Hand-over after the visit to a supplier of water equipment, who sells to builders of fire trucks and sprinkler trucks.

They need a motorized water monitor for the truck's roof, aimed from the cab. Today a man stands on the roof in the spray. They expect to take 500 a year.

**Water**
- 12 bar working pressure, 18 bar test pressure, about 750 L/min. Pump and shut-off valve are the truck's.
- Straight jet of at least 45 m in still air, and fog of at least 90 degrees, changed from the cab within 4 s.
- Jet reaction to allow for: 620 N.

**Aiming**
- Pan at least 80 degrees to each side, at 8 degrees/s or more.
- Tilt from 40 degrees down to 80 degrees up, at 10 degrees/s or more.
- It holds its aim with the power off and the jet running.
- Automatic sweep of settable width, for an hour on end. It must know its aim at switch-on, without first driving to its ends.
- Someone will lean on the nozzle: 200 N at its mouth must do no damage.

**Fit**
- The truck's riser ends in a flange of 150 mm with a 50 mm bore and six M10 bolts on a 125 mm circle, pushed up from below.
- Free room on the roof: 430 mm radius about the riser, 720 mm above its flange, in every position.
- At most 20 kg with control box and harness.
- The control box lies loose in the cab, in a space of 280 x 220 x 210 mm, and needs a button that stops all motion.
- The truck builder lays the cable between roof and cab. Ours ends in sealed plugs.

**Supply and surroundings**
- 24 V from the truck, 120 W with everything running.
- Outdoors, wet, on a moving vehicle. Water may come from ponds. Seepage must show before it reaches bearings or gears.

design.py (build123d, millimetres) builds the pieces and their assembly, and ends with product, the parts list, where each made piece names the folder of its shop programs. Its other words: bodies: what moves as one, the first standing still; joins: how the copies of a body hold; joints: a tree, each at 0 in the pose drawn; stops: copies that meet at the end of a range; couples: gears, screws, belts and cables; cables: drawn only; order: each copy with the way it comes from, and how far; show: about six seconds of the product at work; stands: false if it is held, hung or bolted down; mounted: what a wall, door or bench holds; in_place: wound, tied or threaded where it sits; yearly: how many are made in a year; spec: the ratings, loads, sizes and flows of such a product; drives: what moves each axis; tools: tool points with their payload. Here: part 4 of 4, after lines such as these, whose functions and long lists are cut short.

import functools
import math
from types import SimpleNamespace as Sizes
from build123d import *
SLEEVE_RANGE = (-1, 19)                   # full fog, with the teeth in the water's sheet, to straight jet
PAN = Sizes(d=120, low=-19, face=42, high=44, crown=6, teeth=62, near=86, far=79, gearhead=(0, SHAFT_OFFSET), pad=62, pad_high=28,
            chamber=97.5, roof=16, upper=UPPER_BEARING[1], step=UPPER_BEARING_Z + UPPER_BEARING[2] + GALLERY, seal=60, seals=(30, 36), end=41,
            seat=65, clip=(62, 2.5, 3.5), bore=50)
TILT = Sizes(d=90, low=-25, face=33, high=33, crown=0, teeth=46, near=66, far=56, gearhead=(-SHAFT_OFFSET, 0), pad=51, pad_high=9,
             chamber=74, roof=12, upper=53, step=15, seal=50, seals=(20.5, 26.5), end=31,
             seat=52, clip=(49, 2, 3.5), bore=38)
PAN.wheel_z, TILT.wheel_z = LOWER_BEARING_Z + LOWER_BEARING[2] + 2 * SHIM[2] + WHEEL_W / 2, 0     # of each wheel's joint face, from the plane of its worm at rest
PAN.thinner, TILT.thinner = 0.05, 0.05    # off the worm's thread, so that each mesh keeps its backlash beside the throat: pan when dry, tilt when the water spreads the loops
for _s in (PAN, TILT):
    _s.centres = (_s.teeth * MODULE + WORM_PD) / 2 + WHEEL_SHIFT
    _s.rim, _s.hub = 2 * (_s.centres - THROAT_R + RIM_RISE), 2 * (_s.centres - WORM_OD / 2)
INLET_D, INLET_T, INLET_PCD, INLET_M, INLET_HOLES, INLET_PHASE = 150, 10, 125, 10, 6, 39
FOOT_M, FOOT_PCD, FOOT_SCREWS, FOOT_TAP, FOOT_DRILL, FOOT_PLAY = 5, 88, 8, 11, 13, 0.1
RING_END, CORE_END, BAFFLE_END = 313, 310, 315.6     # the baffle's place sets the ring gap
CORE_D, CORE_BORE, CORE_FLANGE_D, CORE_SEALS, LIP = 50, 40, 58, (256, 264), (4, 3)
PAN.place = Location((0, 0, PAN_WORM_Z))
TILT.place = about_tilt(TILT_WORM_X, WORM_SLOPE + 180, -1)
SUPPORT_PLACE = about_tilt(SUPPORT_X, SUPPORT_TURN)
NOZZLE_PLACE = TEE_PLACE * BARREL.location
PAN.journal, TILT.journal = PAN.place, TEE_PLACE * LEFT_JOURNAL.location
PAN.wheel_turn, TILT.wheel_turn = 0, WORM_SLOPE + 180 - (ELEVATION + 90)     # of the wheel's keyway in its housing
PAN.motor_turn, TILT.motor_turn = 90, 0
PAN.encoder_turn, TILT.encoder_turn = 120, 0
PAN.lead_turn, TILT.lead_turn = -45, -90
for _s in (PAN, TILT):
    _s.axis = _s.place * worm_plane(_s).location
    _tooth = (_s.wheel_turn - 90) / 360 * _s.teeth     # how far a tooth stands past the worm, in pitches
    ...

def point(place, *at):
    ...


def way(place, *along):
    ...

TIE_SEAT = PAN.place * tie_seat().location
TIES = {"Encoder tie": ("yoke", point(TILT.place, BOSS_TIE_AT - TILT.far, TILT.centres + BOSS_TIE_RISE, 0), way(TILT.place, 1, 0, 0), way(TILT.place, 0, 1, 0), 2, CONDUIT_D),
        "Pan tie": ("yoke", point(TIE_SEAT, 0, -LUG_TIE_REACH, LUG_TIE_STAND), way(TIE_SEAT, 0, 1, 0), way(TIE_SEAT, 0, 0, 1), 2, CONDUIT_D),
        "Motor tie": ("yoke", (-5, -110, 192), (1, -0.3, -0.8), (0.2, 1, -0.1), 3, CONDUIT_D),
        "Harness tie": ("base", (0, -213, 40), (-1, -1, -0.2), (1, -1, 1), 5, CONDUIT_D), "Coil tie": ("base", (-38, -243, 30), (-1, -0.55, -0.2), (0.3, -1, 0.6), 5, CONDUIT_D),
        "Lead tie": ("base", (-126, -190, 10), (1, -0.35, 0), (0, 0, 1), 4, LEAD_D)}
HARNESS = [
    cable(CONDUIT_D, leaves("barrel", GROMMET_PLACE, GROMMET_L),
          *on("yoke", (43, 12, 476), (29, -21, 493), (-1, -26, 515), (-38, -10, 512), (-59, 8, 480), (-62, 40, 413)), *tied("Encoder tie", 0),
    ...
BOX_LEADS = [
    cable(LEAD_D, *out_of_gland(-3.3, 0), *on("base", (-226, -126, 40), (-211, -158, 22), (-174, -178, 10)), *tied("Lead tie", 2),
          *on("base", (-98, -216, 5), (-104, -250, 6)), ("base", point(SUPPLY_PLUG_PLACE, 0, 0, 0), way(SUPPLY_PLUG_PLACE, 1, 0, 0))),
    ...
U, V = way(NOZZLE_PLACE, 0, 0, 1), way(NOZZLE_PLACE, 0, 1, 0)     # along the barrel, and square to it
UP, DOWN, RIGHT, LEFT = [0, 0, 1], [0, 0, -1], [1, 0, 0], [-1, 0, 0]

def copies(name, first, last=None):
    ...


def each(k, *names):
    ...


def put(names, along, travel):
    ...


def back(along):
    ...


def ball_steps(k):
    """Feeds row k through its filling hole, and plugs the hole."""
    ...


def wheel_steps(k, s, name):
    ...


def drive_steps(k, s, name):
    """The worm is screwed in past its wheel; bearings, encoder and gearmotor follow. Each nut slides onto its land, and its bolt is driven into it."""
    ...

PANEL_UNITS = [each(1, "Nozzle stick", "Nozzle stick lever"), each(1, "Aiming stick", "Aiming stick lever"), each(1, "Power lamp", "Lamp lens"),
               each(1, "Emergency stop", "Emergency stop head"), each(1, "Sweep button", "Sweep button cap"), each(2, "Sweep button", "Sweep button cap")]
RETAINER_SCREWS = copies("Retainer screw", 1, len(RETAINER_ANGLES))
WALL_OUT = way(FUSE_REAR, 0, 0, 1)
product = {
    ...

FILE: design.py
    "tools": [{"on": "Baffle-1", "at": point(NOZZLE_PLACE, 0, 0, BAFFLE_END), "payload_kg": 1}],
    # Rails: 24 V from the truck, 5.5 A at most, by the supply plug and the 6.3 A fuse to the board; 24 V for the three bridges, through the emergency stop's closed contact;
    # 5 V, 0.2 A, from the board's converter for the controller, both encoders and both knobs.
    # Pan motor, tilt motor (1.9 A, limited to 2.1 A) and actuator (0.6 A, limited to 0.9 A): one DRV8871 each, by the drives lead, the harness connector and a conduit each.
    # Pan and tilt encoder: two addresses on one RS-485 pair, by the encoders lead, the harness connector and a conduit each.
    # Sticks, sweep buttons, knobs and lamp: a lead each to a socket of the board. The service plug reaches the controller's programming pins. There are no brakes.
    # The encoders count the worms' 31 and 17 turns without power, so the controller knows the aim at switch-on; its firmware is no part of this design
    # The conduits are tied to the worm housings and turn with the yoke, ahead of the pan motor. Their slack takes up the whole of pan, so the coil lies still and may be clipped to the deck.
    "cables": HARNESS + BOX_LEADS,
    "order": [
        {"put": ["Base-1"]}, put("Pan stop pin-1", UP, 80), put("Pan weather ring-1", UP, 70), put("Retainer-1", UP, 70),
        put(each(1, "Lower bearing outer ring", "Lower bearing inner ring"), UP, 65), *[put(shim, UP, 60) for shim in copies("Wheel shim", 1, 2)], *wheel_steps(1, PAN, "Pan"),
        put(each(1, "Upper bearing outer ring", "Upper bearing inner ring"), UP, 30), put("Pan O-ring-1", UP, 20), put("Pan O-ring-2", UP, 20),
        {"group": "yoke", "steps": [{"put": ["Yoke-1"]}, put("Foot dowel-1", DOWN, 15),
                                    {"group": "pan housing", "steps": [{"put": ["Pan housing-1"]}, put("Foot O-ring-1", UP, 15)]},
                                    put("@pan housing", DOWN, 20), put(copies("Foot screw", 1, FOOT_SCREWS), DOWN, 80)]},
        put("@yoke", UP, 90), put(RETAINER_SCREWS, DOWN, 45), put("Grease nipple-1", way(PAN.place, 0, -1, 0), 10),
        {"group": "tee", "steps": [
            {"put": ["Tee-1"]}, put("Tilt stop pin-1", RIGHT, 60), put("Tilt weather ring-1", LEFT, 60), put("Support weather ring-1", RIGHT, 45),
            *wheel_steps(2, TILT, "Tilt"), *[put(f"Tilt O-ring-{k}", side, 20) for k, side in enumerate((LEFT, LEFT, RIGHT, RIGHT), 1)],
            put("Tilt housing-1", LEFT, 65), *ball_steps(0), put("Grease nipple-2", way(TILT.place, 0, -1, 0), 10), put("Flange O-ring-1", LEFT, 10),
            put("Support housing-1", RIGHT, 50), *ball_steps(1), put("Grease nipple-3", way(SUPPORT_PLACE, 0, -1, 0), 10), put("Flange O-ring-2", RIGHT, 10)]},
        put("@tee", way(TILT.place, 0, 1, 0), 150), put(copies("Flange dowel", 1, 2), LEFT, 95), put(copies("Flange dowel", 3, 4), RIGHT, 95),
        put(copies("Flange screw", 1, 3), LEFT, 90), put(copies("Flange screw", 4, 6), RIGHT, 90),
        *drive_steps(1, PAN, "Pan"), *drive_steps(2, TILT, "Tilt"),
        *[put(name, U, 160) for name in ("Nozzle gasket-1", "Barrel coupling-1", "Straightener-1", "Nozzle gasket-2")],
        {"group": "core", "steps": [{"put": ["Nozzle core-1"]}, put("Baffle-1", U, 50)]},
        *[put(name, U, 160) for name in ("@core", "Nozzle collar-1", "Sleeve O-ring-1", "Sleeve O-ring-2")],
        {"group": "sleeve", "steps": [{"put": ["Sleeve-1"]}, put("Bumper-1", U, 30), put("Front ring-1", U, 45)]}, put("@sleeve", U, 135),
        put(each(1, "Actuator case", "Actuator cap", "Actuator grommet", "Actuator rod"), V, 30),
        put(copies("Lug bolt", 1, 2), RIGHT, 50), put(copies("Lug nut", 1, 2), LEFT, 12),
        {"group": "control box", "steps": [
            {"put": ["Box-1"]}, put(copies("Insert", 1, 12), UP, 90), put("Control board-1", UP, 90), put(copies("Board screw", 1, 6), UP, 90),
            put(["Cable gland-1", "Fuse holder-1"], WALL_OUT, 35), put(["Gland nut-1", "Fuse holder nut-1"], back(WALL_OUT), 35), put("Lid gasket-1", UP, 10),
            {"group": "panel", "steps": [{"put": ["Lid-1"]}, *[put(unit, UP, 45) for unit in PANEL_UNITS], put(copies("Panel nut", 1, 6), DOWN, 45),
                                         put(copies("Potentiometer", 1, 2), DOWN, 45), put(copies("Potentiometer nut", 1, 2), UP, 20),
                                         *[put(each(k, "Knob", "Knob cap"), UP, 20) for k in (1, 2)]]},
            put("@panel", UP, 45), put(copies("Lid screw", 1, 6), UP, 45)]},
        put("@control box", LEFT, 60),
        put(each(1, "Harness plug", "Harness socket"), UP, 30), put(each(1, "Supply plug", "Service plug"), UP, 30),
        put("Pan tie-1", way(TIE_SEAT, 0, 0, 1), 20), put("Tie screw-1", way(TIE_SEAT, 0, 0, 1), 25),
        {"put": [f"{tie}-1" for tie in TIES if tie != "Pan tie"], "in_place": "tied"},
    ],
    "show": [{"move": {"pan": 60, "tilt": -30}, "seconds": 1.5}, {"move": {"spray": SLEEVE_RANGE[0]}, "seconds": 0.6}, {"move": {"pan": -60}, "seconds": 1.8},
             {"move": {"spray": SLEEVE_RANGE[1], "tilt": 40}, "seconds": 1.4}, {"move": {"pan": 0, "tilt": 0, "spray": 0}, "seconds": 1.2}],
    "stands": False, "mounted": ["Base-1"],     # by six M10 bolts from below, with washers and nuts on the flange; the box stands loose in the cab
    "spec": {"grams": 17000,
             "volts": 24, "watts": 120, "use": "vehicle, outdoor, wet",
             "mates": [["Base-1", f"PCD {INLET_PCD}"]],
             "loads": [{"on": "Baffle-1", "newtons": 620, "way": back(U)}, *[{"in": name, "bar": 12} for name in ("Yoke-1", "Tee-1", "Nozzle core-1")]],
             # The shut-off valve is the truck's. The bore holds up to the mouth, where the water leaves by a ring gap of 2.7 round the baffle, about 750 L/min
             "flows": [{"of": "water", "bar": 12, "in": [0, 0, 3], "out": point(NOZZLE_PLACE, CORE_BORE / 2 - 2, 0, CORE_END - 6), "bore": 10}]},
}
